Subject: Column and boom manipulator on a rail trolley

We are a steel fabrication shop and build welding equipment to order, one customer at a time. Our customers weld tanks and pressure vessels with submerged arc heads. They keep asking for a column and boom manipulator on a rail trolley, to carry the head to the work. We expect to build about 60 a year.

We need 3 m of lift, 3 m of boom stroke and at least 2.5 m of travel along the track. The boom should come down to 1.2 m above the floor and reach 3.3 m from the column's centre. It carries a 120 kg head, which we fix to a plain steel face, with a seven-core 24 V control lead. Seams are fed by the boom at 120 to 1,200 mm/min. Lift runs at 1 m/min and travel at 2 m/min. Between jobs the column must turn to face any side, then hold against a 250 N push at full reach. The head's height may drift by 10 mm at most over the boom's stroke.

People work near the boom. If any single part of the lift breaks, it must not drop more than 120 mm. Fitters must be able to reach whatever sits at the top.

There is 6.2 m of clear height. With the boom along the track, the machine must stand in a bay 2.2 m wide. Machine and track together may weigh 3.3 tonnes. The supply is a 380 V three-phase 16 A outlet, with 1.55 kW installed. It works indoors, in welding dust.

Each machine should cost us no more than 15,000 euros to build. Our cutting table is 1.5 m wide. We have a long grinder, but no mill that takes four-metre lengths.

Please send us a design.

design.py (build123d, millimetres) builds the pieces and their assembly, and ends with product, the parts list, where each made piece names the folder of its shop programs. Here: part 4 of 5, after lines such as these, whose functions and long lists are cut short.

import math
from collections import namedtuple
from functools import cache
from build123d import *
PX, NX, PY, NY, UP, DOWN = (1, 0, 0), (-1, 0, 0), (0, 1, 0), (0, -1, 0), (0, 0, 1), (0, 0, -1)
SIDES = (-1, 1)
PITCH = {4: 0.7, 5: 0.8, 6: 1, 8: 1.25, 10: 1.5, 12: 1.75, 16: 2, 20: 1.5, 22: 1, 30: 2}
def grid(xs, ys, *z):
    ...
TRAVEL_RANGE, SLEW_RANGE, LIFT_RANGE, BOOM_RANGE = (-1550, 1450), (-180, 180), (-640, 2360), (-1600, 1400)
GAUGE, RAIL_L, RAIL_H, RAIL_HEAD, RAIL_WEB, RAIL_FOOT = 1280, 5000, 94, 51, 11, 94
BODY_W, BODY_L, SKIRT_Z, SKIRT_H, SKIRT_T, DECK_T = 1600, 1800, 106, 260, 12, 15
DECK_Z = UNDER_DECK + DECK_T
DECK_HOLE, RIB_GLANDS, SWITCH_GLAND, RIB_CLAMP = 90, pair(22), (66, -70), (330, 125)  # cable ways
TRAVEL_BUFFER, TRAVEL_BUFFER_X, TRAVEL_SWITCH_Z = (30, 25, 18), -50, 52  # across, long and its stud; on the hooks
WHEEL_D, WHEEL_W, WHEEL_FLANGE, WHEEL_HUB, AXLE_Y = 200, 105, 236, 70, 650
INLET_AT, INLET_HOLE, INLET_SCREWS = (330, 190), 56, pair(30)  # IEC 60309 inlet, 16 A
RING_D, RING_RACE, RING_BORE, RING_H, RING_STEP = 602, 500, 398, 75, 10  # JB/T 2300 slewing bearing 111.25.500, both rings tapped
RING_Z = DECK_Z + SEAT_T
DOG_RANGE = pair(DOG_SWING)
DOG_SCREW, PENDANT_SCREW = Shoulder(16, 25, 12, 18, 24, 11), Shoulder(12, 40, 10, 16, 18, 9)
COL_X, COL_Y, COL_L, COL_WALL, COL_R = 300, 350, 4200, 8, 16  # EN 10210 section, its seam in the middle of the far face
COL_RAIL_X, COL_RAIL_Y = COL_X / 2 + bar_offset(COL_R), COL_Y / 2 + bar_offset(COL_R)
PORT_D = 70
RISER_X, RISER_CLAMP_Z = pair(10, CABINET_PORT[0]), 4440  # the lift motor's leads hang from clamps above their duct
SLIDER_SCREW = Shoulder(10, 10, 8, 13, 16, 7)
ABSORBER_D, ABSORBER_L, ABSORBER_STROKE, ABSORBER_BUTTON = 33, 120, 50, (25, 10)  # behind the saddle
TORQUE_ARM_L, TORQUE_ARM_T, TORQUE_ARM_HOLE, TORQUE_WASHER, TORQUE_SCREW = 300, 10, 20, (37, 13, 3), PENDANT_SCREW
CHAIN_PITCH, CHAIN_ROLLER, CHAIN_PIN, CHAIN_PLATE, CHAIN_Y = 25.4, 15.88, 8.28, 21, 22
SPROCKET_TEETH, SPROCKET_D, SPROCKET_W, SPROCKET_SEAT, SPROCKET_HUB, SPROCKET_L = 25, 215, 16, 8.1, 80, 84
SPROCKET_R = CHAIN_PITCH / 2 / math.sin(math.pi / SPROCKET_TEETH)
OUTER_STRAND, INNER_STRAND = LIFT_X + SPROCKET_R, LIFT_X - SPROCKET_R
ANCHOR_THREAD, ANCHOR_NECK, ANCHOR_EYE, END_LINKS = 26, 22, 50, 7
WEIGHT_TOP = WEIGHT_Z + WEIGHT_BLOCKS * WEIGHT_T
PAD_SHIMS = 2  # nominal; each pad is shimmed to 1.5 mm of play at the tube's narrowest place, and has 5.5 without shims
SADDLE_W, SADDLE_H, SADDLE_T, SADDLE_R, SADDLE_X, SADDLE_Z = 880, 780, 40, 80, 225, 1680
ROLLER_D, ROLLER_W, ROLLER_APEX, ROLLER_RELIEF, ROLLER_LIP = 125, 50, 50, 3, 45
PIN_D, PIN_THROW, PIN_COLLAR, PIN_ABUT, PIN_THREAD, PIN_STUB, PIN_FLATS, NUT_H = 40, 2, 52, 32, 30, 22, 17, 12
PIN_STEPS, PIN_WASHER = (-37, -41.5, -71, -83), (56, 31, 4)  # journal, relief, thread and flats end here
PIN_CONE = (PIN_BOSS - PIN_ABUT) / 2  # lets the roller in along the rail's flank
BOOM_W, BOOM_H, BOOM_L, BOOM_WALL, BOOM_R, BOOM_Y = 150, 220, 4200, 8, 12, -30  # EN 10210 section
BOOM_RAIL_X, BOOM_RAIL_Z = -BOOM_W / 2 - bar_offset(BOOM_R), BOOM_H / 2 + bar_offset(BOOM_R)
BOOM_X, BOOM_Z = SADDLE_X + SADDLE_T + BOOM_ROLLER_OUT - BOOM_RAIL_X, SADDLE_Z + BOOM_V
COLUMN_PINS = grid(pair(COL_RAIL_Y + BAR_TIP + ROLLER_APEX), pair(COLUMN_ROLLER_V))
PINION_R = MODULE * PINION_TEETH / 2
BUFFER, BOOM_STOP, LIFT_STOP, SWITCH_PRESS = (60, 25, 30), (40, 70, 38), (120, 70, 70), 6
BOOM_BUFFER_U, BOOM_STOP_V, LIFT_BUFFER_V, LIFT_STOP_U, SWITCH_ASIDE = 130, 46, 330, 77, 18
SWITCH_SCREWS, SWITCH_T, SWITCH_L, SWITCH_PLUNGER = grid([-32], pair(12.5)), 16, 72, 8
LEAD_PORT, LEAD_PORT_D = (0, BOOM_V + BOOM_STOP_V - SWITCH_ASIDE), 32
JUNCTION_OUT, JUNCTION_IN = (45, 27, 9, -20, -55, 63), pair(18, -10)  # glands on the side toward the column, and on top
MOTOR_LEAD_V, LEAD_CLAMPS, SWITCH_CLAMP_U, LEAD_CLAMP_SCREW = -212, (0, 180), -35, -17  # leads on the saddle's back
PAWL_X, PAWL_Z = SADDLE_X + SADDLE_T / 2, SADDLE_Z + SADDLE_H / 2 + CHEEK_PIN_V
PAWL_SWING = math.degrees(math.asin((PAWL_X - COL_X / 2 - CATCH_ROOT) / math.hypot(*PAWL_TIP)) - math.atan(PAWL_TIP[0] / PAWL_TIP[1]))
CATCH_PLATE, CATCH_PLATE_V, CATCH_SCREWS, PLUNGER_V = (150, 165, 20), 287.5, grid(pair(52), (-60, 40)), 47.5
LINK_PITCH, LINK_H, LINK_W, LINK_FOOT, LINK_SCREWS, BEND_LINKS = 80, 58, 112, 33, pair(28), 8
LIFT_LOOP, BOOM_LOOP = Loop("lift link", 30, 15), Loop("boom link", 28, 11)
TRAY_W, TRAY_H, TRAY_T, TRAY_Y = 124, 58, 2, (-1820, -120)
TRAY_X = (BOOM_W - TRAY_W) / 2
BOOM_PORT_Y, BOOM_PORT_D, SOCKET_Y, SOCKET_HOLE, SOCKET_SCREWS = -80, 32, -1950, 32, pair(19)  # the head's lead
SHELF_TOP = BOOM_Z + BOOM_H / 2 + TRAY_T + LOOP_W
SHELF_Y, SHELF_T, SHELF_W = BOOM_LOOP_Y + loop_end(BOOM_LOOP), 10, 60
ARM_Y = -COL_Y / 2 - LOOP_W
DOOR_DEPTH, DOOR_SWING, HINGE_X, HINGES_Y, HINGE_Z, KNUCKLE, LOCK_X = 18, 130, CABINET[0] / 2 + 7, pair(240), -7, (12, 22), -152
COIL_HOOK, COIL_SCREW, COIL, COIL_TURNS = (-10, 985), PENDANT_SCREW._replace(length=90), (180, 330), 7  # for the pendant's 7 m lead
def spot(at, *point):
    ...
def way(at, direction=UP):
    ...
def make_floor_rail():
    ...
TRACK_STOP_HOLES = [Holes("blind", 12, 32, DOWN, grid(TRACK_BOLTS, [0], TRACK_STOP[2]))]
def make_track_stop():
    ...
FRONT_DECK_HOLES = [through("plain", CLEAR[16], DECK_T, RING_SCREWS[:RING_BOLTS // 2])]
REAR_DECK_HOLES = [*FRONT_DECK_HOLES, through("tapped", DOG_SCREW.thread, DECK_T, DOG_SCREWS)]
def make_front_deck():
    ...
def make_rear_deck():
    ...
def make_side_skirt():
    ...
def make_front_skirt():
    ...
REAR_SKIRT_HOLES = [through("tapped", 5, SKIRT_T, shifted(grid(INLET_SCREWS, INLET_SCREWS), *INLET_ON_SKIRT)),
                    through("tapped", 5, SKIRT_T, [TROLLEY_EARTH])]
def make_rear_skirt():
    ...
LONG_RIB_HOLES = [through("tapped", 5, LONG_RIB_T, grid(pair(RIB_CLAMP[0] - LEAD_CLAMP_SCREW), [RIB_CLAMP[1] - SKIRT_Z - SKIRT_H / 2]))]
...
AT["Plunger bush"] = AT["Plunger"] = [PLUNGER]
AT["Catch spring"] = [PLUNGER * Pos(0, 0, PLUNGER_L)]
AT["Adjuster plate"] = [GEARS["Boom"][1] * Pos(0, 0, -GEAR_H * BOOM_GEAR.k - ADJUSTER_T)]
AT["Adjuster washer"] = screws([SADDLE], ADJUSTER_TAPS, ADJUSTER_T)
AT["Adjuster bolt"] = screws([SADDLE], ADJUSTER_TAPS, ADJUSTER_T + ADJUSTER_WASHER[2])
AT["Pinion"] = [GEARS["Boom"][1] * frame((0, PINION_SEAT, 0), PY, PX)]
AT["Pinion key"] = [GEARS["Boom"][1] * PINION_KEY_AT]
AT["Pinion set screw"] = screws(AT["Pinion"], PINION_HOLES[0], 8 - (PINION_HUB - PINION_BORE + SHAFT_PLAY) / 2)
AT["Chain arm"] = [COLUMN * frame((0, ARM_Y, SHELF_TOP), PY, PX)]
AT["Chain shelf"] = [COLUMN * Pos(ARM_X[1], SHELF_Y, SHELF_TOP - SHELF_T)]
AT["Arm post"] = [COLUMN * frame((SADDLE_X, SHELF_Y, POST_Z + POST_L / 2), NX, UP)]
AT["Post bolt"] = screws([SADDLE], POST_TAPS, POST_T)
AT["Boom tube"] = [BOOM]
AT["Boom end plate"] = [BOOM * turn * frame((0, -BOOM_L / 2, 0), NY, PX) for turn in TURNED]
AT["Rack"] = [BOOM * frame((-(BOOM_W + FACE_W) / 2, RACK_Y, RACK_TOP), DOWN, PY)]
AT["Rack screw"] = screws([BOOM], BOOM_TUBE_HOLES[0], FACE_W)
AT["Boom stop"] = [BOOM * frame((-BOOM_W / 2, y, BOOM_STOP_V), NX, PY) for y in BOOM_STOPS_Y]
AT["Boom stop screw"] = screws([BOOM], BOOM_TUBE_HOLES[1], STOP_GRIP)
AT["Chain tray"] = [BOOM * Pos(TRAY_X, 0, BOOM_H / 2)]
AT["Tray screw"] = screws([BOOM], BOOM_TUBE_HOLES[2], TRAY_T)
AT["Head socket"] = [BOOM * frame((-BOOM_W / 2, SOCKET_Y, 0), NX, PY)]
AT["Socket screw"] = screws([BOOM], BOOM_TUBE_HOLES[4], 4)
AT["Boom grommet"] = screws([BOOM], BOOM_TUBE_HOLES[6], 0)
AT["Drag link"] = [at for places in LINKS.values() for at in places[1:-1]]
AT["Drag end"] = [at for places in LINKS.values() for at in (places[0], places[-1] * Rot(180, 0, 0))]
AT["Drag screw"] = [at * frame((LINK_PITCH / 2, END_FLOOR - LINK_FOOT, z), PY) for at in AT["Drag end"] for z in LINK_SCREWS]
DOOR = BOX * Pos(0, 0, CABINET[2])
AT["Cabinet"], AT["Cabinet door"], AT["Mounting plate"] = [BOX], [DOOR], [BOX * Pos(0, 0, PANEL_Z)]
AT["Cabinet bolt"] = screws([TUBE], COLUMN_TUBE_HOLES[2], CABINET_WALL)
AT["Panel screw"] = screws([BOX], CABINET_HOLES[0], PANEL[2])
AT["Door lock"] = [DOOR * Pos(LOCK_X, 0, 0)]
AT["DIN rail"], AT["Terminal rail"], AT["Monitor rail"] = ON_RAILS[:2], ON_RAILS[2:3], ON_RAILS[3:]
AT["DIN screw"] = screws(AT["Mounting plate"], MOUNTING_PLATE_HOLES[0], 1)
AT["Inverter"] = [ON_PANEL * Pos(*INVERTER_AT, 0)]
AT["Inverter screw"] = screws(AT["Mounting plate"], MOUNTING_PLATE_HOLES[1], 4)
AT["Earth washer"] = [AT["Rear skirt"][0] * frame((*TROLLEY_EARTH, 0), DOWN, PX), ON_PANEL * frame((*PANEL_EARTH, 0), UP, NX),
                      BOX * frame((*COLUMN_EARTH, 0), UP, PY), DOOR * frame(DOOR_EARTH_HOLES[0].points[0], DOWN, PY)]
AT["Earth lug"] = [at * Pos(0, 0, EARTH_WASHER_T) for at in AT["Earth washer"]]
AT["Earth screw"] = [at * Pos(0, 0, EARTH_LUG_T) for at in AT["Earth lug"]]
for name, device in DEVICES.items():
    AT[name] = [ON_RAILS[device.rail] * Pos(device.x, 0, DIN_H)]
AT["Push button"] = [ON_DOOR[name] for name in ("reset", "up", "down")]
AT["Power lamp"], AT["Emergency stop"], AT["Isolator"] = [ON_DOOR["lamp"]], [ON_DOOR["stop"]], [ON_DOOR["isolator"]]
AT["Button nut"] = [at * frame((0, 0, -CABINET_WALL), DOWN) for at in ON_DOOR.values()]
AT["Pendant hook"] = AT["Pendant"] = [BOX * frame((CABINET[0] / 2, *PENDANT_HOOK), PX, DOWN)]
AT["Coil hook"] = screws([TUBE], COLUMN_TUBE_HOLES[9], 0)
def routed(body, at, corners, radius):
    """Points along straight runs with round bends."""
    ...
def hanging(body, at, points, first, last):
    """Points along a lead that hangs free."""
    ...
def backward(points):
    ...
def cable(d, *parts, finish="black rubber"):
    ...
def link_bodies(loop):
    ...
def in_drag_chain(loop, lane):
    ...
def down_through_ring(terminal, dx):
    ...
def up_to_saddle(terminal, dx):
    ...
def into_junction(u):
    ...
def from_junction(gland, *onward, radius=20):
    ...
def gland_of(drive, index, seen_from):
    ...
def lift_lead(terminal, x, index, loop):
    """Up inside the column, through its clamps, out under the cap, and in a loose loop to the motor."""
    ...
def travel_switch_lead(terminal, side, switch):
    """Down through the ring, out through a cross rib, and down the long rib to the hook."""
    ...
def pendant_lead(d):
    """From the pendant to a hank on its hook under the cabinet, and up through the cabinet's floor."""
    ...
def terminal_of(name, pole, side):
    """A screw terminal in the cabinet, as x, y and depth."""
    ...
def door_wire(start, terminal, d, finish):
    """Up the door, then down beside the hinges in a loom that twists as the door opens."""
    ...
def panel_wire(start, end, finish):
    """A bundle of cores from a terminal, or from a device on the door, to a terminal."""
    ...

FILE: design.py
# Supply rails
#   380 V, three phases and earth, 16 A: inlet on the trolley -> 4 x 2.5 mm2 through the slewing ring -> covered supply terminals
#     -> isolator -> 10 A breaker -> main contactor.
#   24 V, 2.5 A: control supply behind the breaker -> phase relay -> emergency stops of door and pendant -> reset -> main contactor's coil.
#   Either stop drops the main contactor, which cuts all three motors and lets their spring brakes close.
# Loads
#   Travel motor, 0.55 kW, 1.6 A, with brake rectifier: reversing contactor, 4 x 1.5 mm2 down through the slewing ring.
#   Lift motor, 0.55 kW, 1.6 A: load monitor and reversing contactor, 4 x 1.5 mm2 up the column; its brake: the contactor's
#     fourth pole, 3 x 1.5 mm2. The monitor opens the 'up' coil when the chains pull 2 kN more than with the rated head.
#   Boom motor, 0.37 kW, 1.1 A, and its brake: inverter (5 to 50 Hz, torque limited to 6 kN at the rack) and its relay,
#     7 x 1 mm2 screened, by the column's drag chain and the junction box.
#   Four limit switches on the saddle, 24 V: junction box -> 7 x 0.75 mm2 -> lift contactor's coils and inverter's inputs;
#     each blocks one direction. The slack-chain switch, on the same cable, opens the 'down' coil.
#   Two travel switches, 24 V: 2 x 0.75 mm2 each through the slewing ring -> travel contactor's coils.
#   Head socket, 24 V and weld start: 7 x 1 mm2 through both drag chains. Pendant: 18 x 0.5 mm2, 7 m long.
# Terminals, with a partition between the groups: supply 3 of 3 ways; motors and brakes 13 of 14; 24 V 36 of 42; earth 9 of 10.
# Earth: trolley, column, mounting plate and door each have a screw of their own; each motor's lead carries its earth.
POWER_WIRES = [
    ("isolator", ("Supply terminals", 2, -1)), ("isolator", ("Breaker", 2, -1)), (("Breaker", 1, 1), ("Main contactor", 1, 1)),
    (("Breaker", 0, 1), ("Phase relay", 1, 1)), (("Phase relay", 1, 1), ("Control supply", 1, 1)),
    (("Main contactor", 2, -1), ("Inverter", 0, -1)), (("Main contactor", 0, -1), ("Travel contactor", 4, 1)),
    (("Main contactor", 1, -1), ("Load monitor", 1, 1)), (("Load monitor", 1, -1), ("Lift contactor", 6, 1)),
    (("Lift contactor", 6, -1), ("Terminal strip", 5, 1)), (("Travel contactor", 2, -1), ("Terminal strip", 1, 1)),
    (("Inverter", 1, -1), ("Terminal strip", 11, 1)),
]
CONTROL_WIRES = [
    (("Control supply", 1, -1), ("Phase relay", 0, -1)), ("stop", ("Phase relay", 1, -1)), ("stop", ("Control strip", 17, 1)),
    ("reset", ("Control strip", 15, 1)), ("reset", ("Main contactor", 3, 1)), ("lamp", ("Main contactor", 3, -1)),
    (("Control supply", 0, -1), ("Control strip", 0, 1)), ("up", ("Control strip", 9, 1)), ("down", ("Control strip", 11, 1)),
    (("Control strip", 7, 1), ("Lift contactor", 0, -1)), (("Control strip", 3, 1), ("Travel contactor", 7, -1)),
    (("Control strip", 20, 1), ("Inverter", 2, -1)), (("Control strip", 13, 1), ("Load monitor", 3, -1)),
]


def all_cables():
    travel, boom = gland_of("Travel", 0, Pos()), gland_of("Boom", 0, SADDLE)
    rib_z, inlet_z, switch_u, front = SKIRT_Z + SKIRT_H / 2, SKIRT_Z + INLET_AT[1], LIFT_STOP_U - SWITCH_ASIDE, SADDLE_T + SWITCH_T / 2
    lane_x, chain_z = BOOM_X + TRAY_X, SHELF_TOP + LINK_FOOT
    earth, column_earth = (terminal_of("Earth terminals", pole, -1) for pole in (3, 0))
    under_deck = [[(x, 0, DECK_Z), (x, 0, rib_z), (x, 315, rib_z)] for x in RIB_GLANDS]
    panel_lug, column_lug, door_lug = (spot(BOX.inverse() * at, *EARTH_LUG_END) for at in AT["Earth lug"][1:])
    leads = [
        cable(13, down_through_ring(("Supply terminals", 1), 9),
              routed("trolley", Pos(), [*under_deck[1], (INLET_AT[0], 340, inlet_z), (INLET_AT[0], BODY_L / 2 - 30, inlet_z)], 50)),
        cable(11, down_through_ring(("Terminal strip", 1), -9),
              routed("trolley", Pos(), [*under_deck[0], (travel[0], 330, travel[2]), travel], 45)),
        *[cable(6, travel_switch_lead(("Control strip", 3 - side), side, at)) for side, at in zip(SIDES, TRAVEL_SWITCHES)],
        cable(12, lift_lead(("Terminal strip", 4), RISER_X[1], 0, [(100, -250, 4390), (55, -225, 4210), (-35, -200, 4130),
                                                                   (-45, -195, 3900), (-140, -195, 3790), (-285, -195, 3940)])),
        cable(12, lift_lead(("Terminal strip", 7), RISER_X[0], 1, [(60, -235, 4380), (-125, -215, 4260), (-170, -215, 4010),
                                                                   (-60, -215, 3790), (65, -220, 3820), (-40, -232, 4060)])),
        cable(12, up_to_saddle(("Terminal strip", 11), -19), into_junction(JUNCTION_IN[1])),
        cable(10, up_to_saddle(("Control strip", 12), 0), into_junction(JUNCTION_IN[0])),
        cable(12, up_to_saddle(("Control strip", 7), 19),
              routed("saddle", COLUMN,
                     [(170, ARM_Y + 11, SHELF_TOP + 8), (240, ARM_Y + 11, SHELF_TOP + 8), (240, SHELF_Y + 110, SHELF_TOP + 8),
                                        (lane_x, SHELF_Y + 110, chain_z), (lane_x, SHELF_Y + 40, chain_z)], 50),
              backward(in_drag_chain(BOOM_LOOP, 0)),
              routed("boom", BOOM,
                     [(TRAY_X, BOOM_PORT_Y - 80, BOOM_H / 2 + TRAY_T + LINK_FOOT), (TRAY_X, BOOM_PORT_Y, BOOM_H / 2 + TRAY_T + LINK_FOOT),
                                    (TRAY_X, BOOM_PORT_Y, -90), (TRAY_X, SOCKET_Y + 200, -90),
                      (30, SOCKET_Y, 0), (30 - BOOM_W / 2, SOCKET_Y, 0)], 38)),
        cable(12, from_junction(4, -150, *grid((-60, 220), [MOTOR_LEAD_V], JUNCTION_OUT_W), *grid((320, boom[0]), [MOTOR_LEAD_V], -70),
                                (boom[0], boom[1] - 70, boom[2]), boom, radius=45)),
        *[cable(6, from_junction(gland, switch_u, (switch_u, side * 140, -SWITCH_T / 2),
                                 (switch_u, side * (LIFT_BUFFER_V - SWITCH_L), -SWITCH_T / 2)))
          for gland, side in ((0, 1), (3, -1))],
        *[cable(6, from_junction(gland, -90, (-40, LEAD_PORT[1] + 4 * side, -20), (0, LEAD_PORT[1] + 4 * side, -20),
                                 (0, LEAD_PORT[1] + 4 * side, front),
                                 (side * (BOOM_BUFFER_U - SWITCH_L), LEAD_PORT[1] + 4 * side, front)))
          for gland, side in ((1, 1), (2, -1))],
        cable(6, from_junction(5, -120, (0, 100, -SWITCH_T / 2), spot(SWITCH_SEATS[4], -SWITCH_L, 0, SWITCH_T / 2))),
        cable(11, pendant_lead(11)),
        cable(4, hanging("column", BOX, [earth, panel_lug], NY, PX), finish="green plastic"),  # earth bonds
        cable(4, hanging("column", BOX, [column_earth, (column_lug[0], -185, 28), column_lug], NY, NY), finish="green plastic"),
        door_wire(door_lug, ("Earth terminals", 1, 1), 4, "green plastic"),
        cable(4, hanging("trolley", AT["Earth lug"][0], [(78, 0, 17), (60, 0, 34), EARTH_LUG_END], UP, NX), finish="green plastic"),
        *[panel_wire(*ends, "black plastic") for ends in POWER_WIRES],
        *[panel_wire(*ends, "red plastic") for ends in CONTROL_WIRES],
    ]
    strands = []
    for k, end in enumerate(AT["Chain end"]):
        wrap, (body, pin, x) = AT["Chain wrap"][k % 2], (("saddle", WRAP_PINS[0], SPROCKET_R),
                                                         ("counterweight", WRAP_PINS[-1], -SPROCKET_R))[k // 2]
        strands.append(cable(18, [[body, spot(end, 0, END_LINKS * CHAIN_PITCH, 0), UP], ["column", spot(wrap, x, -100, 0), UP],
                                  ["lift output", spot(wrap, *pin, 0), UP]], finish="blackened steel"))
    return strands + leads


# ================================================================ Pieces
RED, YELLOW, DARK, GREY, BLUE = "#7a3a3c paint", "#e0982a paint", "#4a3638 paint", "#c4c6c0 paint", "#465563 paint"
S235, S355, C45, CRMO = "mild steel S235", "structural steel S355", "steel C45", "alloy steel 42CrMo4"


def thread(d, start, end, male=False):
    return {"male": male, "d": d, "pitch": PITCH[d], "from": tuple(start), "to": tuple(end)}


def threads_of(rows):
    return [thread(row.d, p, Vector(p) + Vector(row.along) * row.depth)
            for row in rows if row.kind in ("tapped", "blind") for p in row.points]


def on_axis(d, z0, z1, male=True):
    return [thread(d, (0, 0, z0), (0, 0, z1), male)]


def bought(name, material=C45, finish="steel", **more):
    return {"bought": name, "material": material, "finish": finish, **more}


MADE = {  # material, finish, holes that are drilled
    "Track stop": (S235, DARK, TRACK_STOP_HOLES), "Front deck": (S235, RED, FRONT_DECK_HOLES),
    "Rear deck": (S235, RED, REAR_DECK_HOLES),

    "Front skirt": (S235, RED, []), "Rear skirt": (S235, RED, REAR_SKIRT_HOLES), "Side skirt": (S235, RED, []),
    "Long rib": (S235, RED, LONG_RIB_HOLES), "Cross rib": (S235, RED, CROSS_RIB_HOLES), "Centre rib": (S235, RED, []),
    "Outer rib": (S235, RED, OUTER_RIB_HOLES),
    "Bearing pad": (S235, RED, BEARING_PAD_HOLES), "Drive pad": (S235, RED, DRIVE_PAD_HOLES), "Ring seat": (S235, RED, RING_SEAT_HOLES),
    "Lifting lug": (S235, RED, []), "Rail hook": (S355, RED, RAIL_HOOK_HOLES),
    "Axle": (C45, "steel", AXLE_HOLES), "Wheel": (C45, "blackened steel", []),
    "End washer": (S235, "blackened steel", []), "Clamp block": (S355, YELLOW, CLAMP_BLOCK_HOLES),
    "Stop dog": (CRMO, "blackened steel", []),
    "Stop peg": (S355, RED, []), "Foot flange": (S235, RED, FOOT_FLANGE_HOLES), "Column tube": (S235, RED, COLUMN_TUBE_HOLES),
    "Column cap": (S235, RED, COLUMN_CAP_HOLES), "Drive plate": (S235, RED, DRIVE_PLATE_HOLES), "Guide rail": (S355, "steel", []),
    "Gusset": (S235, RED, []), "Catch rack": (S355, DARK, []), "Lift stop": (S235, RED, []), "Ladder stile": (S235, RED, []),
    "Ladder rung": (S235, RED, RUNG_HOLES), "Ladder stay": (S235, RED, STAY_HOLES), "Ladder plate": (S235, RED, []),
    "Ladder tread": (S235, RED, []), "Step cheek": (S235, RED, []),
    "Pedestal": (S235, RED, PEDESTAL_HOLES), "Weight end": (S235, RED, WEIGHT_END_HOLES),
    "Weight block": (S235, RED, []), "Guide pad": ("acetal (POM)", "white plastic", GUIDE_PAD_HOLES),
    "Saddle plate": (S235, YELLOW, SADDLE_PLATE_HOLES), "Buffer": (S235, YELLOW, []),
    "Column roller pin": (CRMO, "blackened steel", COLUMN_PIN_HOLES),
    "Boom roller pin": (CRMO, "blackened steel", []), "Roller": (C45, "blackened steel", ROLLER_HOLES),
    "Roller cap": (C45, "blackened steel", ROLLER_CAP_HOLES), "Pawl": (CRMO, "blackened steel", PAWL_HOLES),
    "Pawl pin": ("stainless steel 420", "stainless steel", []), "Pawl cheek": (S355, DARK, PAWL_CHEEK_HOLES),
    "Chain yoke": (S355, RED, CHAIN_YOKE_HOLES), "Yoke pin": ("stainless steel 420", "stainless steel", []),
    "Catch plate": (S235, DARK, CATCH_PLATE_HOLES), "Plunger bush": ("phosphor bronze", DARK, []),
    "Plunger": ("stainless steel 420", "stainless steel", []), "Catch spring": ("spring steel", "steel", []),
    "Adjuster plate": (S235, YELLOW, ADJUSTER_PLATE_HOLES), "Pinion": (C45, "blackened steel", PINION_HOLES),
    "Chain arm": (S235, RED, CHAIN_ARM_HOLES), "Chain shelf": (S235, RED, CHAIN_SHELF_HOLES), "Arm post": (S235, RED, ARM_POST_HOLES),
    "Boom tube": (S235, RED, BOOM_TUBE_HOLES), "Boom end plate": (S235, "steel", []), "Rack": (C45, "steel", RACK_HOLES),
    "Boom stop": (S235, RED, []), "Chain tray": ("galvanised steel DX51D", "zinc steel", []),
    "Mounting plate": (S235, "zinc steel", MOUNTING_PLATE_HOLES), "Nip guard": (S235, YELLOW, []),
    "Clamp shim": ("galvanised steel DX51D", "zinc steel", []), "Block shim": ("galvanised steel DX51D", "zinc steel", []),
    "Sprocket": (C45, "brass", []),  # yellow zinc plate
    "Torque arm": (S355, RED, TORQUE_ARM_HOLES), "Clamp strap": (S355, YELLOW, []), "Clamp post": (S235, RED, CLAMP_POST_HOLES),
    "Cable duct": (S235, RED, []), "Hatch cover": (S235, RED, []), "Rack slider": (S355, DARK, []), "Rack lug": (S355, DARK, []),
    "Absorber seat": (S235, RED, []), "Rack spring": ("spring steel", "steel", []), "Roller axle": (CRMO, "blackened steel", []),
    "Pad shim": ("galvanised steel DX51D", "zinc steel", []),
}
STANDARD = {  # screws without a lock washer or lock nut are set in medium threadlocker
    "ISO4017 M8x12": ["Cabinet bolt"], "ISO4017 M8x25": ["Travel flange bolt", "Travel foot bolt", "Boom flange bolt", "Boom foot bolt"],
    "ISO4017 M8x20": ["Ladder bolt"], "ISO4017 M10x25": ["Lift flange bolt"], "ISO4017 M10x30": ["Post bolt"],
    "ISO4017 M12x35": ["Adjuster bolt", "Lift foot bolt", "Hook bolt"], "ISO4017 M12x40": ["Track bolt"],
    "ISO4017 M12x25": ["Clamp bolt"], "ISO4017 M12x20": ["Strap bolt"],
    "ISO4017 M16x40": ["Cap bolt"], "ISO4017 M16x45": ["Block bolt", "Ring bolt"], "ISO4762 M4x12": ["Socket screw"],
    "ISO4762 M4x25": ["Switch screw"], "ISO4762 M5x8": ["DIN screw", "Earth screw"], "ISO4762 M5x10": ["Inverter screw"],
    "ISO4762 M5x12": ["Junction screw", "Cable clamp screw", "Riser screw", "Rib clamp screw"],
    "ISO4762 M5x16": ["Inlet screw"], "ISO4762 M6x20": ["Drag screw"], "ISO4762 M8x30": ["Boom stop screw"],
    "ISO4762 M16x80": ["Cheek screw"], "ISO4762 M16x35": ["End screw"],
    "ISO4762 M16x65": ["Ring screw"], "ISO10642 M6x16": ["Roller screw"],
    "ISO10642 M6x25": ["Pad screw"], "ISO10642 M8x40": ["Rack screw"], "ISO10642 M10x35": ["Catch screw"],
    "ISO7380 M6x10": ["Tray screw", "Hatch screw"], "ISO7380 M6x12": ["Panel screw"], "ISO10642 M10x90": ["Axle screw"],
    "ISO4026 M6x8": ["Insert set screw", "Drive set screw", "Pinion set screw"],
    "ISO4035 M16": ["Anchor nut"], "ISO7089 M12": ["Adjuster washer"], "ISO7089 M16": ["Cap washer"],
}
REDUCER_NAMES = {"Travel": "double worm reducer 50-80, 440:1, hollow shaft 50", "Lift": "double worm reducer 80-135, 900:1, long shaft 50",
                 "Boom": "double worm reducer 50-80, 220:1, shaft 25"}
MOTOR_NAMES = {"Travel": "brake motor 380 V 550 W, four-pole, IEC 71 B5", "Lift": "brake motor 380 V 550 W, four-pole, IEC 80 B5",
               "Boom": "brake motor 380 V 370 W, four-pole, IEC 71 B5"}


def all_pieces():
    pieces = {name: {"folder": name.lower().replace(" ", "_"), "material": material, "finish": finish, "threads": threads_of(rows)}
              for name, (material, finish, rows) in MADE.items()}
    pieces["Plunger bush"]["threads"] = on_axis(30, BUSH_NOSE, CATCH_PLATE[2] - BUSH_RELIEF)
    for name in ("Column roller pin", "Boom roller pin"):
        pieces[name]["threads"] = on_axis(PIN_THREAD, PIN_STEPS[2], PIN_STEPS[1])
    pieces |= {name: {"bought": size} for size, names in STANDARD.items() for name in names}
    for name in ("Ring bolt", "Roller screw", "Catch screw", "Cheek screw", "Track bolt", "Ladder bolt", "Cap bolt"):
        pieces[name]["finish"] = "blackened steel"
    for drive, (gear, _) in GEARS.items():
        reducer, motor = REDUCER_NAMES[drive], MOTOR_NAMES[drive]
        pieces |= {
            f"{drive} reducer": bought(reducer, "cast iron", GREY, threads=threads_of([motor_taps(gear)])),
            f"{drive} output": bought(reducer,
                                      threads=threads_of({"Travel": TRAVEL_OUTPUT_HOLES, "Lift": LIFT_OUTPUT_HOLES, "Boom": []}[drive])),
            f"{drive} worm": bought(reducer), f"{drive} input": bought(reducer), f"{drive} motor": bought(motor, "aluminium A380", BLUE),
            f"{drive} stator": bought(motor, "electrical steel M400-50A", "copper"), f"{drive} rotor": bought(motor),
            f"{drive} brake": bought(motor, S235, "blackened steel"),
        }
    ring, unit = "crossed-roller slewing bearing 111.25.500, 602 x 398 x 75, both rings tapped, sealed", "pillow block bearing UCP210"
    chain, drag = "roller chain ISO 606 16B-1", "drag chain 45 x 90, pitch 80, end links with strain relief"
    switch, box = "plunger limit switch 24 V 2 A, IP67", "steel enclosure 380 x 600 x 210"
    bearing, door = "double-row angular contact ball bearing 3205 2RS C3, 25 x 52 x 20.6", f"door with gasket and cam lock for a {box}"
    black, pale = ("PA6", "black plastic"), ("PC-ABS V0", "light grey plastic")
    for name, size in (("Dog screw", DOG_SCREW), ("Pendant hook", PENDANT_SCREW), ("Coil hook", COIL_SCREW),
                       ("Torque screw", TORQUE_SCREW), ("Slider screw", SLIDER_SCREW)):
        pieces[name] = bought(f"shoulder screw ISO 7379 {size.d} x {size.length}, M{size.thread}", finish="blackened steel",
                              threads=on_axis(size.thread, 0, -size.thread_l))
    for name, hole in (("Column", PORT_D), ("Boom", BOOM_PORT_D), ("Deck", DECK_HOLE), ("Saddle", LEAD_PORT_D)):
        pieces[f"{name} grommet"] = bought(f"{'sleeve ' * (name == 'Saddle')}grommet for a {hole} mm hole", "rubber", "black rubber")
    pin_nut = bought("thin nut DIN 936 M30 x 2", finish="#5a2018 paint", threads=on_axis(PIN_THREAD, 0, NUT_H, False))
    button_thread, absorber = on_axis(22, 0, -16), "hydraulic safety shock absorber 33 mm, stroke 50, 620 J"
    return pieces | {
        "Floor rail": bought("light rail GB 11264, 22 kg/m, 5 m, drilled", finish="#57504a paint"),
        "Slewing ring inner": bought(ring, CRMO, threads=threads_of(RING_INNER_HOLES)),
        "Slewing ring outer": bought(ring, CRMO, threads=threads_of(RING_OUTER_HOLES)),
        "Pillow block": bought(unit, "cast iron", DARK),
        "Bearing insert": bought(unit, "bearing steel 100Cr6", threads=threads_of(INSERT_HOLES)),
        "Wheel key": bought("parallel key DIN 6885 A 14 x 9 x 70"), "Drive key": bought("parallel key DIN 6885 A 14 x 9 x 70"),
        "Sprocket key": bought("parallel key DIN 6885 A 14 x 9 x 160"), "Pinion key": bought("parallel key DIN 6885 A 8 x 7 x 45"),
        "Bearing inner": bought(bearing, "bearing steel 100Cr6"), "Bearing outer": bought(bearing, "bearing steel 100Cr6"),
        "Pin nut": pin_nut, "Pin lock nut": pin_nut,
        "Clamp screw": bought("tommy screw DIN 6304 M16 x 75", finish="blackened steel", threads=on_axis(16, 10, 55)),
        "Thrust pad": bought("thrust pad DIN 6311 32 with snap ring", finish="blackened steel"),
        "Clamp lining": bought("brake lining disc 32 x 4, friction 0.4", "phenolic laminate", "dark grey plastic"),
        "Dog buffer": bought("polyurethane buffer ISO 10069 50 x 17 x 25, 90 Shore A", "TPU", "red plastic"),
        "Travel buffer": bought("rubber buffer 30 x 25 with stud M8", "rubber", "black rubber", threads=on_axis(8, 0, -TRAVEL_BUFFER[2])),
        "Torque ring": bought("rubber buffer ring 40 x 12 x 15 for a torque arm", "rubber", "black rubber"),
        "Torque washer": bought("large washer ISO 7093 13 x 37 x 3", S235, "zinc steel"),
        "Dog washer": bought("hardened washer EN 14399-6 17 x 30 x 4", finish="blackened steel"),
        "Pin washer": bought("hardened washer 31 x 56 x 4", finish=YELLOW),
        "Shock absorber": bought(absorber, finish="blackened steel"), "Absorber rod": bought(absorber, finish="chrome"),
        "Roller circlip": bought("circlip DIN 471 25 x 1.2", "spring steel", "blackened steel", flexible=True),
        "Yoke circlip": bought("circlip DIN 471 20 x 1.2", "spring steel", "blackened steel", flexible=True),
        "Chain wrap": bought(chain, finish="blackened steel"), "Chain end": bought(chain, finish="blackened steel"),
        "Chain anchor": bought("chain anchor bolt M16 for 16B", CRMO, "blackened steel", threads=on_axis(16, ANCHOR_NECK, -ANCHOR_THREAD)),
        "Ladder plug": bought("ribbed tube plug 30 x 3", "LDPE", "black plastic"),
        "Drag link": bought(drag, *black), "Drag end": bought(drag, *black),
        "Riser clamp": bought("cable clamp 12 mm", *black), "Small cable clamp": bought("cable clamp 6 mm", *black),
        "Cable gland": bought("cable gland M20 x 1.5 with cord grip", *black, threads=on_axis(20, 0, -10)),
        "Cable clamp": bought("cable clamp 12 mm", *black), "Rib clamp": bought("cable clamp 6 mm", *black),
        "End lock washer": bought("serrated lock washer 17 x 24", "spring steel", "blackened steel"),
        "Earth washer": bought("toothed lock washer DIN 6798 A 5.3", "spring steel", "zinc steel"),
        "Earth lug": bought("ring lug M5, 2.5 mm2", "copper", "zinc steel"),
        "Limit switch": bought(switch, "zinc", BLUE), "Switch plunger": bought(switch, "stainless steel 304"),
        "Junction box": bought("junction box 110 x 160 x 60 with terminals and glands, IP65", *pale),
        "Supply inlet": bought("mains inlet plug IEC 60309, 380 V 16 A", "PA6", "red plastic"),
        "Head socket": bought("keyed panel socket, seven contacts, 24 V 10 A", "aluminium A380", "dark grey paint"),
        "Cabinet": bought(box, "steel DC01", GREY, threads=threads_of(CABINET_HOLES)),
        "Cabinet door": bought(door, "steel DC01", GREY, threads=threads_of(DOOR_EARTH_HOLES)), "Door lock": bought(door, "zinc", "chrome"),
        **{name: bought("top-hat rail EN 60715 35 x 7.5", "steel DC01", "zinc steel")
           for name in ("DIN rail", "Terminal rail", "Monitor rail")},
        "Inverter": bought("vector frequency inverter 380 V 1.5 A with torque limit and brake relay", "PC-ABS V0", "black plastic"),
        "Breaker": bought("circuit breaker, three-pole, 400 V 10 A", *pale),
        "Main contactor": bought("contactor 400 V 12 A, coil 24 V", *pale),
        "Phase relay": bought("phase-sequence relay 400 V", *pale),
        "Control supply": bought("fused power supply 380 V to 24 V 2.5 A", *pale),
        "Lift contactor": bought("reversing contactor 400 V 9 A with overload relay 1.6 A", *pale),
        "Travel contactor": bought("reversing contactor 400 V 9 A with overload relay 1.6 A", *pale),
        "Load monitor": bought("motor load monitor relay, true power, 400 V 2 A", *pale),
        "Terminal strip": bought("terminal strip, 14 ways with partition, 500 V 24 A", "PA6 V0", "grey plastic"),
        "Control strip": bought("double-deck terminal strip, 42 ways with partition, 500 V 24 A", "PA6 V0", "blue plastic"),
        "Supply terminals": bought("terminal block, 3 ways with warning cover, 500 V 32 A", "PA6 V0", "yellow plastic"),
        "Earth terminals": bought("earth terminal block, 10 ways, 2.5 mm2", "PA6 V0", "green plastic"),
        "Push button": bought("push button 22 mm, 24 V", *black, threads=button_thread),
        "Power lamp": bought("pilot lamp 22 mm, 24 V 0.5 W", "PC", "white plastic", threads=button_thread),
        "Emergency stop": bought("emergency stop button 22 mm, latching, 24 V", "PA6", "red plastic", threads=button_thread),
        "Isolator": bought("isolator switch, three-pole, 400 V 20 A", *black, threads=button_thread),
        "Button nut": bought("panel nut M22 x 1", *black, threads=on_axis(22, 0, 6, False)),
        "Pendant": bought("pendant with emergency stop, ten buttons and speed knob, 24 V", "PP", "yellow plastic"),
    }


# ================================================================ Bodies, joints and joins
def copies(*names):
    return [f"{name}-{k + 1}" for name in names for k in range(len(AT[name]))]


def share(name, index, of):
    """One of several equal lots of a piece's copies."""
    size = len(AT[name]) // of
    return copies(name)[index * size:(index + 1) * size]


def loop_copies(loop):
    index, links = list(LINKS).index(loop), copies("Drag link")
    first, last = share("Drag end", index, 2)
    return [first, *(links[LIFT_LOOP.links - 2:] if index else links[:LIFT_LOOP.links - 2]), last]


def earth_point(number):
    return [f"Earth {part}-{number}" for part in ("washer", "lug", "screw")]


def fixed_parts(drive):
    return copies(*[f"{drive} {part}" for part in ("reducer", "motor", "stator", "brake", "flange bolt", "foot bolt")])


CARRIERS = {"Travel": "trolley", "Lift": "column", "Boom": "saddle"}

def all_bodies():
    pads, blocks, inserts, set_screws = (copies(name) for name in ("Bearing pad", "Pillow block", "Bearing insert", "Insert set screw"))
    washers, locks, end_screws = copies("End washer"), copies("End lock washer"), copies("End screw")
    axles = [[f"Axle-{k + 1}", *share("Wheel", k, 2), *share("Wheel key", k, 2),
              *[copy for lot in (inserts, set_screws, washers, locks, end_screws) for copy in lot[2 * k:2 * k + 2]]] for k in range(2)]
    chain_ends = [[copy for name in ("Chain anchor", "Anchor nut", "Chain end") for copy in share(name, k, 2)] for k in range(2)]
    bodies = {
        "track": copies("Floor rail", "Track stop", "Track bolt"),
        "trolley": [*copies("Front deck", "Rear deck", "Front skirt", "Rear skirt", "Side skirt",
                            "Long rib", "Cross rib", "Centre rib", "Outer rib",
                            "Drive pad", "Ring seat", "Lifting lug", "Rail hook", "Hook bolt",
                            "Supply inlet", "Inlet screw", "Slewing ring inner",
                            "Ring screw", "Clamp post", "Clamp shim", "Clamp bolt", "Dog screw", "Dog washer", "Dog buffer",
                            "Cable gland", "Deck grommet", "Travel buffer", "Rib clamp", "Rib clamp screw",
                            "Torque arm", "Torque ring", "Torque washer", "Torque screw", "Clamp block", "Clamp strap", "Strap bolt"),
                    "Clamp lining-1", *copies("Step cheek"), *share("Ladder tread", 0, 2), *earth_point(1), *pads[:4], *blocks[:4], *copies("Block bolt")[:8], *fixed_parts("Travel")],
        "idle axle": axles[0],
        "travel output": axles[1] + copies("Travel output", "Drive key", "Drive set screw"),
        "slew clamp": copies("Clamp screw", "Thrust pad") + ["Clamp lining-2"],
        "stop dog": copies("Stop dog"),
        "column": [*copies("Slewing ring outer", "Ring bolt", "Stop peg", "Foot flange", "Column tube",
                           "Column cap", "Drive plate", "Cap washer", "Cap bolt", "Gusset",
                           "Lift stop", "Riser clamp", "Riser screw", "Column grommet", "Cable duct", "Hatch cover", "Hatch screw",
                           "Slider screw", "Absorber seat", "Shock absorber", "Rack spring", "Coil hook",
                           "Ladder stile", "Ladder rung", "Ladder stay", "Ladder plate",
                           "Ladder plug", "Ladder bolt", "Pedestal", "Cabinet", "Cabinet bolt", "Mounting plate",
                           "Panel screw", "DIN rail", "Terminal rail", "Monitor rail", "DIN screw", "Inverter",
                           "Inverter screw", *DEVICES, "Pendant hook", "Pendant", "Block shim"),
                   *earth_point(2), *earth_point(3), *share("Ladder tread", 1, 2), *share("Guide rail", 0, 2), pads[4],
                   blocks[4], *copies("Block bolt")[8:], *fixed_parts("Lift"),
                   "Drag end-1", *share("Drag screw", 0, 4)],
        "catch rack": copies("Catch rack", "Rack slider", "Rack lug"),
        "door": copies("Cabinet door", "Push button", "Power lamp", "Emergency stop", "Isolator", "Button nut") + earth_point(4),
        "door lock": copies("Door lock"),
        "lift output": [*copies("Lift output", "Sprocket", "Sprocket key", "Chain wrap"), inserts[4],
                        set_screws[4], washers[4], locks[4], end_screws[4]],
        "counterweight": copies("Weight end", "Weight block", "Pad shim", "Guide pad", "Pad screw") + chain_ends[1],
        "saddle": [*copies("Saddle plate", "Column roller pin", "Boom roller pin", "Pin nut", "Pin lock nut",
                           "Pin washer", "Bearing inner", "Roller circlip", "Roller axle", "Axle screw",
                           "Buffer", "Junction box", "Junction screw", "Pawl pin",
                           "Pawl cheek", "Cheek screw", "Catch plate", "Catch screw",
                           "Plunger bush", "Catch spring", "Adjuster plate", "Adjuster bolt",
                           "Chain arm", "Chain shelf", "Arm post", "Post bolt",
                           "Cable clamp", "Small cable clamp", "Cable clamp screw", "Saddle grommet", "Nip guard", "Adjuster washer"),
                   *fixed_parts("Boom"), "Drag end-2", "Drag end-4", *share("Drag screw", 1, 4), *share("Drag screw", 3, 4)],
        "pawl": copies("Pawl"),
        "yoke": copies("Chain yoke", "Yoke pin", "Yoke circlip") + chain_ends[0],
        "plunger": copies("Plunger"),
        "boom output": copies("Boom output", "Pinion", "Pinion key", "Pinion set screw"),
        "boom": [*copies("Boom tube", "Boom end plate", "Rack", "Rack screw", "Boom stop",
                         "Boom stop screw", "Chain tray", "Tray screw", "Head socket",
                         "Socket screw", "Boom grommet"), *share("Guide rail", 1, 2), "Drag end-3", *share("Drag screw", 2, 4)],
    }
    for drive in GEARS:
        bodies |= {f"{drive.lower()} worm": copies(f"{drive} worm"), f"{drive.lower()} rotor": copies(f"{drive} input", f"{drive} rotor")}
    for k in range(len(PINS)):
        bodies[f"roller {k + 1}"] = [copy for name in ("Roller", "Bearing outer", "Roller cap", "Roller screw")
                                     for copy in share(name, k, len(PINS))]
    for k, switch in enumerate(SWITCHES):
        bodies[switch.on] += [f"Limit switch-{k + 1}", *share("Switch screw", k, len(SWITCHES))]
        bodies[switch.name] = [f"Switch plunger-{k + 1}"]
    bodies |= {f"absorber {k + 1}": [rod] for k, rod in enumerate(copies("Absorber rod"))}
    for loop in LINKS:
        bodies |= {name: [copy] for name, copy in zip(link_bodies(loop)[1:-1], loop_copies(loop)[1:-1])}
    return bodies


def joint(name, kind, on, at, axis=UP, moves=None, **more):
    return {"name": name, "type": kind, "on": on, "moves": moves or name, "at": tuple(at.position), "axis": way(at, axis), **more}


LINK_BACK, LINK_BEND, FIRST_BACK = -5, 40, -2


def link_bends(loop, shift=0):
    angles = headings(loop, shift)
    return [0, *[b - a for a, b in zip(angles, angles[1:])]]


def all_joints():
    joints = [
        # Its weight keeps the trolley on the rails, and the hooks catch under their heads after 5 mm
        joint("travel", "slide", "track", Pos(0, 0, RAIL_H), PY, "trolley", range=TRAVEL_RANGE, lifts_off=True),
        joint("slew", "hinge", "trolley", Pos(0, 0, RING_Z + RING_H / 2), UP, "column", range=SLEW_RANGE,
              after={"slew clamp": 360}, holds_by=["Clamp lining-2", "Foot flange-1"]),
        joint("lift", "slide", "column", COLUMN * Pos(COL_RAIL_X, 0, SADDLE_Z), UP, "saddle", range=LIFT_RANGE),
        joint("boom", "slide", "saddle", BOOM * Pos(BOOM_RAIL_X, -BOOM_Y, 0), PY, range=BOOM_RANGE),
        joint("slew clamp", "screw", "trolley", AT["Clamp screw"][0], range=(0, 360), pitch=PITCH[16]),
        joint("catch rack", "slide", "column", AT["Rack slider"][1], NX, range=(0, ABSORBER_STROKE)),
        *[joint(f"absorber {k + 1}", "slide", "column", at, DOWN, range=(0, ABSORBER_STROKE)) for k, at in enumerate(AT["Absorber rod"])],
        joint("stop dog", "hinge", "trolley", AT["Stop dog"][0], range=DOG_RANGE),
        joint("idle axle", "hinge", "trolley", AT["Axle"][0], PX),
        joint("counterweight", "slide", "column", COLUMN * Pos(0, 0, WEIGHT_TOP), DOWN, range=LIFT_RANGE),
        joint("pawl", "hinge", "saddle", COLUMN * Pos(PAWL_X, 0, PAWL_Z), PY, range=(0, PAWL_SWING), holds_by="load"),
        joint("yoke", "hinge", "pawl", COLUMN * Pos(OUTER_STRAND, 0, PAWL_Z), PY, range=(-10, 13), holds_by="load"),
        joint("plunger", "slide", "saddle", PLUNGER, range=(-14, 0)),
        joint("door", "hinge", "column", DOOR * Pos(HINGE_X, HINGES_Y[0], HINGE_Z), PY, range=(0, DOOR_SWING),
              after={"door lock": 90}, lifts_off=True, holds_by=["Door lock-1", "Cabinet-1"]),
        joint("door lock", "hinge", "door", AT["Door lock"][0], range=(0, 90), holds_by=["Door lock-1", "Cabinet door-1"]),
    ]
    for drive, carrier in CARRIERS.items():
        name = drive.lower()
        joints += [joint(f"{name} output", "hinge", carrier, AT[f"{drive} output"][0], PY),
                   joint(f"{name} worm", "hinge", carrier, AT[f"{drive} worm"][0], PX),
                   joint(f"{name} rotor", "hinge", carrier, AT[f"{drive} rotor"][0])]
    joints += [joint(f"roller {k + 1}", "hinge", "saddle", at) for k, at in enumerate(AT["Roller"])]
    joints += [joint(switch.name, "slide", switch.on, at * Pos(0, 0, SWITCH_T / 2), NX,
                     range=(-switch.pressed, SWITCH_PRESS - switch.pressed)) for switch, at in zip(SWITCHES, AT["Limit switch"])]
    for loop, places in LINKS.items():
        names, bends = link_bodies(loop), link_bends(loop)
        joints += [joint(names[k], "hinge", names[k - 1], places[k],
                         range=((LINK_BACK if k > 1 else FIRST_BACK) - bends[k], LINK_BEND - bends[k]), limp=True)
                   for k in range(1, loop.links - 1)]
    return joints


def all_couples():
    couples = [
        {"follows": "travel output", "drive": "travel", "ratio": -math.degrees(2 / WHEEL_D),
         "between": ["Wheel-4", "Floor rail-2"], "friction": True},
        {"follows": "idle axle", "drive": "travel", "ratio": -math.degrees(2 / WHEEL_D),
         "between": ["Wheel-2", "Floor rail-2"], "friction": True},
        {"follows": "lift output", "drive": "lift", "ratio": -360 / (SPROCKET_TEETH * CHAIN_PITCH), "cable": True},
        {"follows": "counterweight", "drive": "lift output", "ratio": -SPROCKET_TEETH * CHAIN_PITCH / 360, "cable": True},
        {"follows": "boom output", "drive": "boom", "ratio": -math.degrees(1 / PINION_R), "between": ["Pinion-1", "Rack-1"]},
    ]
    for drive, (gear, _) in GEARS.items():
        name = drive.lower()
        couples += [{"follows": f"{name} worm", "drive": f"{name} output", "ratio": gear.ratios[0],
                     "between": copies(f"{drive} worm", f"{drive} output"), "unit": True},
                    {"follows": f"{name} rotor", "drive": f"{name} worm", "ratio": gear.ratios[1],
                     "between": copies(f"{drive} input", f"{drive} worm"), "unit": True}]
    rolling = math.degrees(2 / (ROLLER_APEX + ROLLER_D / 2))
    for k, (i, j) in enumerate(CORNERS):
        couples += [{"follows": f"roller {k + 1}", "drive": "lift", "ratio": -i * rolling,
                     "between": [f"Roller-{k + 1}", f"Guide rail-{1 + (i > 0)}"], "friction": True},
                    {"follows": f"roller {k + 5}", "drive": "boom", "ratio": j * rolling,
                     "between": [f"Roller-{k + 5}", f"Guide rail-{3 + (j > 0)}"], "friction": True}]
    return couples


def all_joins():
    seams = {  # MAG fillet welds; the deck's halves are butt welded
        "Rear deck-1": copies("Front deck", "Rear skirt", "Side skirt", "Long rib", "Centre rib", "Drive pad", "Clamp post",
                              "Ring seat") + ["Cross rib-2", "Outer rib-2", "Outer rib-4"],
        "Front deck-1": copies("Front skirt", "Side skirt", "Long rib", "Centre rib", "Ring seat") + ["Cross rib-1", "Outer rib-1",
                                                                                                      "Outer rib-3"],
        "Long rib-1": copies("Cross rib", "Front skirt", "Rear skirt") + ["Outer rib-1", "Outer rib-2", "Bearing pad-1", "Bearing pad-3"],
        "Long rib-2": copies("Cross rib", "Front skirt", "Rear skirt") + ["Outer rib-3", "Outer rib-4", "Bearing pad-2", "Bearing pad-4"],
        "Cross rib-1": copies("Centre rib"), "Cross rib-2": copies("Centre rib"),
        "Side skirt-1": share("Outer rib", 0, 2) + copies("Step cheek"), "Side skirt-2": share("Outer rib", 1, 2),
        "Step cheek-1": share("Ladder tread", 0, 2), "Step cheek-2": share("Ladder tread", 0, 2),
        "Front skirt-1": copies("Side skirt") + ["Lifting lug-1", "Lifting lug-3"],
        "Rear skirt-1": copies("Side skirt") + ["Lifting lug-2", "Lifting lug-4"],
        # The ducts are welded at their ends, and through plug holes that are ground flush
        "Column tube-1": [*copies("Foot flange", "Column cap", "Gusset", "Absorber seat", "Lift stop", "Cable duct"),
                          *share("Guide rail", 0, 2)],
        "Catch rack-1": ["Catch rack-2", *copies("Rack lug"), *share("Rack slider", 0, 2)], "Catch rack-2": share("Rack slider", 1, 2),
        "Foot flange-1": copies("Stop peg") + copies("Gusset")[:4], "Column cap-1": copies("Gusset")[4:],
        "Ladder stile-1": copies("Ladder rung") + share("Ladder tread", 1, 2) + ["Ladder stay-1", "Ladder stay-3", "Ladder plate-1"],
        "Ladder stile-2": copies("Ladder rung") + share("Ladder tread", 1, 2) + ["Ladder stay-2", "Ladder stay-4", "Ladder plate-1"],
        "Ladder plate-2": share("Ladder stay", 0, 2), "Ladder plate-3": share("Ladder stay", 1, 2),
        "Pedestal-1": ["Drive plate-1", "Bearing pad-5"],
        "Weight block-1": ["Weight end-1", "Weight block-2"], "Weight block-2": ["Weight end-2"],
        "Saddle plate-1": copies("Buffer", "Nip guard"), "Chain shelf-1": copies("Chain arm", "Arm post"),
        "Boom tube-1": copies("Boom end plate") + share("Guide rail", 1, 2),
    }
    joins = [[piece, base, "weld"] for base, pieces in seams.items() for piece in pieces]
    for k, roller in enumerate(copies("Roller")):
        joins += [[ring, roller, "press"] for ring in share("Bearing outer", k, len(PINS))]
    joins += [[clip, pin, "snap"] for clip, pin in zip(copies("Roller circlip"), copies("Boom roller pin"))]
    joins += [[lining, jaw, "glue"] for lining, jaw in zip(copies("Clamp lining"), copies("Clamp block", "Thrust pad"))]
    joins += [[plug, stile, "press"] for plug, stile in zip(copies("Ladder plug"), copies("Ladder stile"))]
    joins += [[chain, holder, "linked"] for chain, holder in zip(copies("Chain wrap", "Chain end"), copies("Sprocket", "Chain anchor"))]
    joins += [[f"{name}-1", DEVICE_RAILS[device.rail], "snap"] for name, device in DEVICES.items()]
    return joins + [["Thrust pad-1", "Clamp screw-1", "snap"], ["Pendant-1", "Pendant hook-1", "rests"]]


# ================================================================ Order of assembly
def put(what, direction=None, travel=100):
    step = {"put": [what] if isinstance(what, str) else what}
    return step | {"from": direction, "travel": travel} if direction else step


def fit(what, travel=80, direction=UP):
    """Steps that bring copies in along their own axis; those that come the same way share a step."""
    lots = {}
    for copy in copies(what) if isinstance(what, str) else what:
        name, _, number = copy.rpartition("-")
        lots.setdefault(way(AT[name][int(number) - 1], direction), []).append(copy)
    return [put(lot, heading, travel) for heading, lot in lots.items()]


def one_by_one(name, travel):
    return [step for copy in copies(name) for step in fit([copy], travel)]


def group(name, *steps):
    return {"group": name, "steps": list(steps)}


def gear_motor_steps(drive):
    motor = f"{drive.lower()} motor"
    return [group(motor, put(copies(*[f"{drive} {part}" for part in ("motor", "stator", "rotor", "brake")]))),
            group(f"{drive.lower()} gear", put(copies(*[f"{drive} {part}" for part in ("reducer", "output", "worm", "input")])),
                  put(f"@{motor}", way(AT[f"{drive} motor"][0])), *one_by_one(f"{drive} flange bolt", 27))]


def axle_steps(k):
    steps = [put(f"Axle-{k + 1}")]
    if k:
        steps += [*fit("Drive key"), put("@travel drive", NX, 900), *fit("Drive set screw", 12)]
    for n, out in zip((2 * k + 1, 2 * k + 2), (NX, PX)):
        steps += [put([f"Pillow block-{n}", f"Bearing insert-{n}"], out, 200), *fit([f"Insert set screw-{n}"]), *fit([f"Wheel key-{n}"]),
                  put(f"Wheel-{n}", out, 150), put(f"End washer-{n}", out), put(f"End lock washer-{n}", out), put(f"End screw-{n}", out)]
    return group(f"axle {k + 1}", *steps)


def cap_steps(k):
    return [*fit([f"Roller cap-{k + 1}"]), *fit(share("Roller screw", k, len(PINS)))]


def roller_steps(k):
    """A roller with its bearings; those of the boom also take their pin and cap."""
    out, number = way(AT["Roller"][k]), k + 1 - len(COLUMN_PINS)
    steps = [put(f"Roller-{k + 1}"), *[put([f"Bearing inner-{n}", f"Bearing outer-{n}"], out) for n in (2 * k + 1, 2 * k + 2)]]
    if number > 0:
        steps += [*fit([f"Boom roller pin-{number}"], 120, DOWN), put(f"Roller circlip-{number}", out), *cap_steps(k)]
    return group(f"roller {k + 1}", *steps)


def column_roller_steps(lot, side):
    """Each roller comes in from the side, and its axle from behind."""
    path = [tuple(Vector(side) * (PIN_CONE + 1) + Vector(way(COLUMN, NX)) * PIN_CONE), tuple(Vector(side) * 100)]
    return [step for k in lot for step in ({"put": [f"@roller {k + 1}"], "path": path}, *fit([f"Roller axle-{k + 1}"], 100),
                                           *fit([f"Axle screw-{k + 1}"], 100), *cap_steps(k))]


def switch_steps(body):
    return [step for k, switch in enumerate(SWITCHES) if switch.on == body
            for step in (put([f"Limit switch-{k + 1}", f"Switch plunger-{k + 1}"], way(AT["Limit switch"][k])),
                         *fit(share("Switch screw", k, len(SWITCHES))))]

def all_steps():
    front, back, near, far = (way(COLUMN, v) for v in (PX, NX, NY, PY))
    anchors, nuts, ends = copies("Chain anchor"), copies("Anchor nut"), copies("Chain end")
    trolley = [
        group("frame", put("Rear deck-1"), put("Front deck-1", NY),
              *[put(copies(name), DOWN, 300) for name in ("Centre rib", "Cross rib", "Long rib", "Outer rib", "Drive pad")],
              put(copies("Bearing pad")[:4], DOWN, 300), put(copies("Side skirt"), DOWN, 300),
              put(copies("Front skirt", "Rear skirt"), DOWN, 300),
              put(copies("Step cheek"), NX, 150), put(share("Ladder tread", 0, 2), NX, 150),
              put(copies("Lifting lug"), UP, 150), *fit("Ring seat"), *fit("Clamp post")),
        *gear_motor_steps("Travel"), group("travel drive", put("@travel gear"), *fit("Torque arm"), *fit("Travel foot bolt", 300)),
        axle_steps(0), axle_steps(1),
        group("trolley", put("@frame"), put(copies("Slewing ring inner", "Slewing ring outer"), UP), *fit("Ring screw", 120),
              put(copies("Rail hook"), DOWN, 200), *fit("Hook bolt", 60), *fit("Travel buffer", 40), *switch_steps("trolley"),
              *fit("Rib clamp", 80, DOWN), *fit("Rib clamp screw"), *fit(["Torque ring-1"]),
              put("@axle 1", DOWN, 400), put("@axle 2", DOWN, 400), *fit(copies("Block bolt")[:8], 200),
              *fit(["Torque ring-2"]), *fit("Torque washer"), *fit("Torque screw"), *fit("Supply inlet"),
              *fit("Inlet screw"), *fit("Cable gland"), *fit("Deck grommet"),
              *[put(copy, NY, 40) for copy in earth_point(1)]),
        put(copies("Floor rail")), put("@trolley", PY, 3600), *fit("Track stop", 80, DOWN), *fit("Track bolt"),
        *fit(copies("Dog washer", "Dog buffer")), *fit("Stop dog"), *fit("Dog screw"),
    ]
    column = [
        group("column", put("Column tube-1"), put(share("Guide rail", 0, 2), front),
              put(copies("Absorber seat"), front), put(copies("Cable duct"), UP, COL_L), put("Foot flange-1", DOWN),
              put("Stop peg-1", DOWN), *fit("Column cap"), *fit("Gusset", 300, PX), *fit("Lift stop")),
        put("@column", UP, 200), *one_by_one("Ring bolt", 50),
        group("thrust pad", put("Thrust pad-1"), put("Clamp lining-2", DOWN)),
        group("caliper", put("Clamp block-1"), put("Clamp lining-1", NY), put("Clamp strap-1", DOWN), *fit("Strap bolt"),
              *fit("Clamp screw"), {"put": ["@thrust pad"], "path": [(0, 0, -8), (0, -60, 0)]}),
        put("Clamp shim-1", PY), put("@caliper", PY), *fit("Clamp bolt"),
        group("catch rack", put("Catch rack-1"), put("Catch rack-2", UP), put(copies("Rack slider"), back), *fit("Rack lug", 80, PY)),
        *[put(list(unit), UP, 40) for unit in zip(copies("Shock absorber"), copies("Absorber rod"))], *fit("Rack spring", 200),
        put("@catch rack", front), *fit("Slider screw"), *fit("Column grommet"),
        *[group(f"anchor {k + 1}", put(anchor), put(nut, DOWN)) for k, (anchor, nut) in enumerate(zip(anchors, nuts))],
        group("weight stack", put("Weight end-1"), *[put(copy, UP) for copy in (*copies("Weight block"), "Weight end-2")]),
        group("counterweight", put("@weight stack"), *[step for k in range(PAD_SHIMS) for step in fit(share("Pad shim", k, PAD_SHIMS))],
              *fit("Guide pad"), *fit("Pad screw"), put("@anchor 3", UP), put("@anchor 4", UP), {"put": ends[2:], "in_place": "threaded"}),
        # The counterweight is lowered on its chains, onto the parking bar
        put("@counterweight", UP, 1900), *fit("Riser clamp", 80, DOWN), *fit("Riser screw"), *fit("Hatch cover"), *fit("Hatch screw"),
        group("ladder", put("Ladder stile-1"), put(copies("Ladder rung") + share("Ladder tread", 1, 2), far),
              put("Ladder stile-2", far), put(copies("Ladder stay"), front),
              put(copies("Ladder plate"), front)),
        put("@ladder", back, 300), *fit("Ladder plug"), *fit("Ladder bolt"),
        *gear_motor_steps("Lift"),
        group("drive base", put("Drive plate-1"), *fit("Pedestal"), put("Bearing pad-5", UP)),
        group("winch", put("@lift gear"), *fit("Sprocket key"), *[put(copy, far, 300) for copy in copies("Sprocket")],
              put(["Pillow block-5", "Bearing insert-5"], far),
              *fit(["Insert set screw-5"]), put("End washer-5", far), put("End lock washer-5", far), put("End screw-5", far)),
        put("@drive base", UP), *fit("Cap washer"), *fit("Cap bolt"), *fit("Block shim"), put("@winch", UP, 300),
        *fit("Lift foot bolt", 400), *fit(copies("Block bolt")[8:], 150),
    ]
    saddle = [
        *[roller_steps(k) for k in range(len(PINS))],
        group("saddle plate", put("Saddle plate-1"), *fit("Buffer"), *fit("Nip guard")),
        group("pawl", put("Pawl-1"), put("Chain yoke-1", UP), put("Yoke pin-1", near), put("Yoke circlip-1", far), put("Pawl pin-1", near),
              put("Pawl cheek-1", near), put("Pawl cheek-2", far), put("@anchor 1", UP), put("@anchor 2", UP)),
        group("plunger", put("Plunger bush-1"), put("Catch spring-1", back), put("Plunger-1", back)),
        group("chain arm", put("Chain shelf-1"), put("Chain arm-1", near), put("Arm post-1", DOWN)),
        group("saddle", put("@saddle plate"), *switch_steps("saddle"),
              put("Junction box-1", back), *fit("Junction screw"), put("@pawl", UP, 300), *fit("Cheek screw", 200),
              *fit(copies("Cable clamp", "Small cable clamp"), 80, DOWN), *fit("Cable clamp screw"), *fit("Saddle grommet"),
              *fit("Catch plate"), *fit("Catch screw"), put("@plunger", front), *[put(f"@roller {k}", front, 120) for k in range(5, 9)],
              *fit("Column roller pin", 120), *fit("Pin washer"), *fit("Pin nut"), *fit("Pin lock nut"),
              *column_roller_steps((0, 1), near)),
        # The saddle, slung by its yoke, is hooked onto the near rail; the far rollers follow one by one
        {"put": ["@saddle"], "path": [tuple(16 * v for v in near), tuple(200 * v for v in front)]}, *column_roller_steps((2, 3), far),
        {"put": copies("Chain wrap") + ends[:2], "in_place": "threaded"},
        put("@chain arm", UP, 300), *fit("Post bolt"),
    ]
    boom = [
        group("boom weldment", put("Boom tube-1"), put(share("Guide rail", 1, 2), back), *fit("Boom end plate")),
        group("boom", put("@boom weldment"), put("Rack-1", back), *fit("Rack screw"), *fit("Chain tray"), *fit("Tray screw"),
              *fit("Boom grommet")),
        put("@boom", near, 2800), *fit("Boom stop"), *fit("Boom stop screw"), *fit("Head socket"), *fit("Socket screw"),
        *gear_motor_steps("Boom"),
        group("boom drive", put("@boom gear"), put("Adjuster plate-1", far), *fit("Boom foot bolt", 300),
              *fit("Pinion key"), *fit("Pinion"), *fit("Pinion set screw", 30)),
        put("@boom drive", back, 200), *fit("Adjuster washer"), *fit("Adjuster bolt"),
        # Each drag chain comes snapped together and is laid in as one length
        *[{"put": [link], "in_place": "threaded"} for loop in LINKS for link in loop_copies(loop)], *fit("Drag screw"),
    ]
    cabinet = [
        *fit("Cabinet"), *fit("Cabinet bolt", 220), *[put(copy, far, 220) for copy in earth_point(3)],
        group("panel", put("Mounting plate-1"), *fit(DEVICE_RAILS), *fit("DIN screw"), *fit("Inverter"),
              *fit("Inverter screw", 150), *fit(copies(*DEVICES)),
              *[put(copy, far) for copy in earth_point(2)]),
        put("@panel", far, 220), *fit("Panel screw", 220),
        group("door", put(copies("Cabinet door", "Door lock")),
              *fit(copies("Push button", "Power lamp", "Emergency stop", "Isolator")), *fit("Button nut"),
              *[put(copy, near) for copy in earth_point(4)]),
        # The door is hung on its pins standing open, then shut and locked
        {"put": ["@door"], "path": [(0, 0, 24), tuple(16 * v for v in back), tuple(80 * v for v in far)]},
        *fit("Coil hook"), *fit("Pendant hook"), {"put": ["Pendant-1"], "path": [(0, 0, 12), tuple(60 * v for v in back)]},
    ]
    return trolley + column + saddle + boom + cabinet


def run(start, end, seconds):
    count = max(abs(b - a) for a, b in zip(start, end))
    steps = []
    for n in range(1, count + 1):
        lift, boom = (a + max(-n, min(n, b - a)) for a, b in zip(start, end))
        move = {"lift": lift * LINK_PITCH, "boom": boom * LINK_PITCH}
        for loop, shift in ((LIFT_LOOP, -lift / 2), (BOOM_LOOP, boom / 2)):
            now, drawn = link_bends(loop, shift), link_bends(loop)
            move |= {link_bodies(loop)[k]: round(now[k] - drawn[k], 3) for k in range(2, loop.links - 2)}
        steps.append({"move": move, "seconds": round(seconds / count, 3), "steady": True})
    return steps


if __name__ == "__main__":
    assembly = Compound(children=[
        *[at * make_floor_rail() for at in AT["Floor rail"]],  # Floor rail
        *[at * make_track_stop() for at in AT["Track stop"]],  # Track stop
        *[at * make_hex_bolt(12, 40) for at in AT["Track bolt"]],  # Track bolt
        *[at * make_front_deck() for at in AT["Front deck"]],  # Front deck
        *[at * make_rear_deck() for at in AT["Rear deck"]],  # Rear deck
        *[at * make_front_skirt() for at in AT["Front skirt"]],  # Front skirt
        *[at * make_rear_skirt() for at in AT["Rear skirt"]],  # Rear skirt
        *[at * make_side_skirt() for at in AT["Side skirt"]],  # Side skirt
        *[at * make_long_rib() for at in AT["Long rib"]],  # Long rib
        *[at * make_cross_rib() for at in AT["Cross rib"]],  # Cross rib
        *[at * make_centre_rib() for at in AT["Centre rib"]],  # Centre rib
        *[at * make_outer_rib() for at in AT["Outer rib"]],  # Outer rib
        *[at * make_bearing_pad() for at in AT["Bearing pad"]],  # Bearing pad
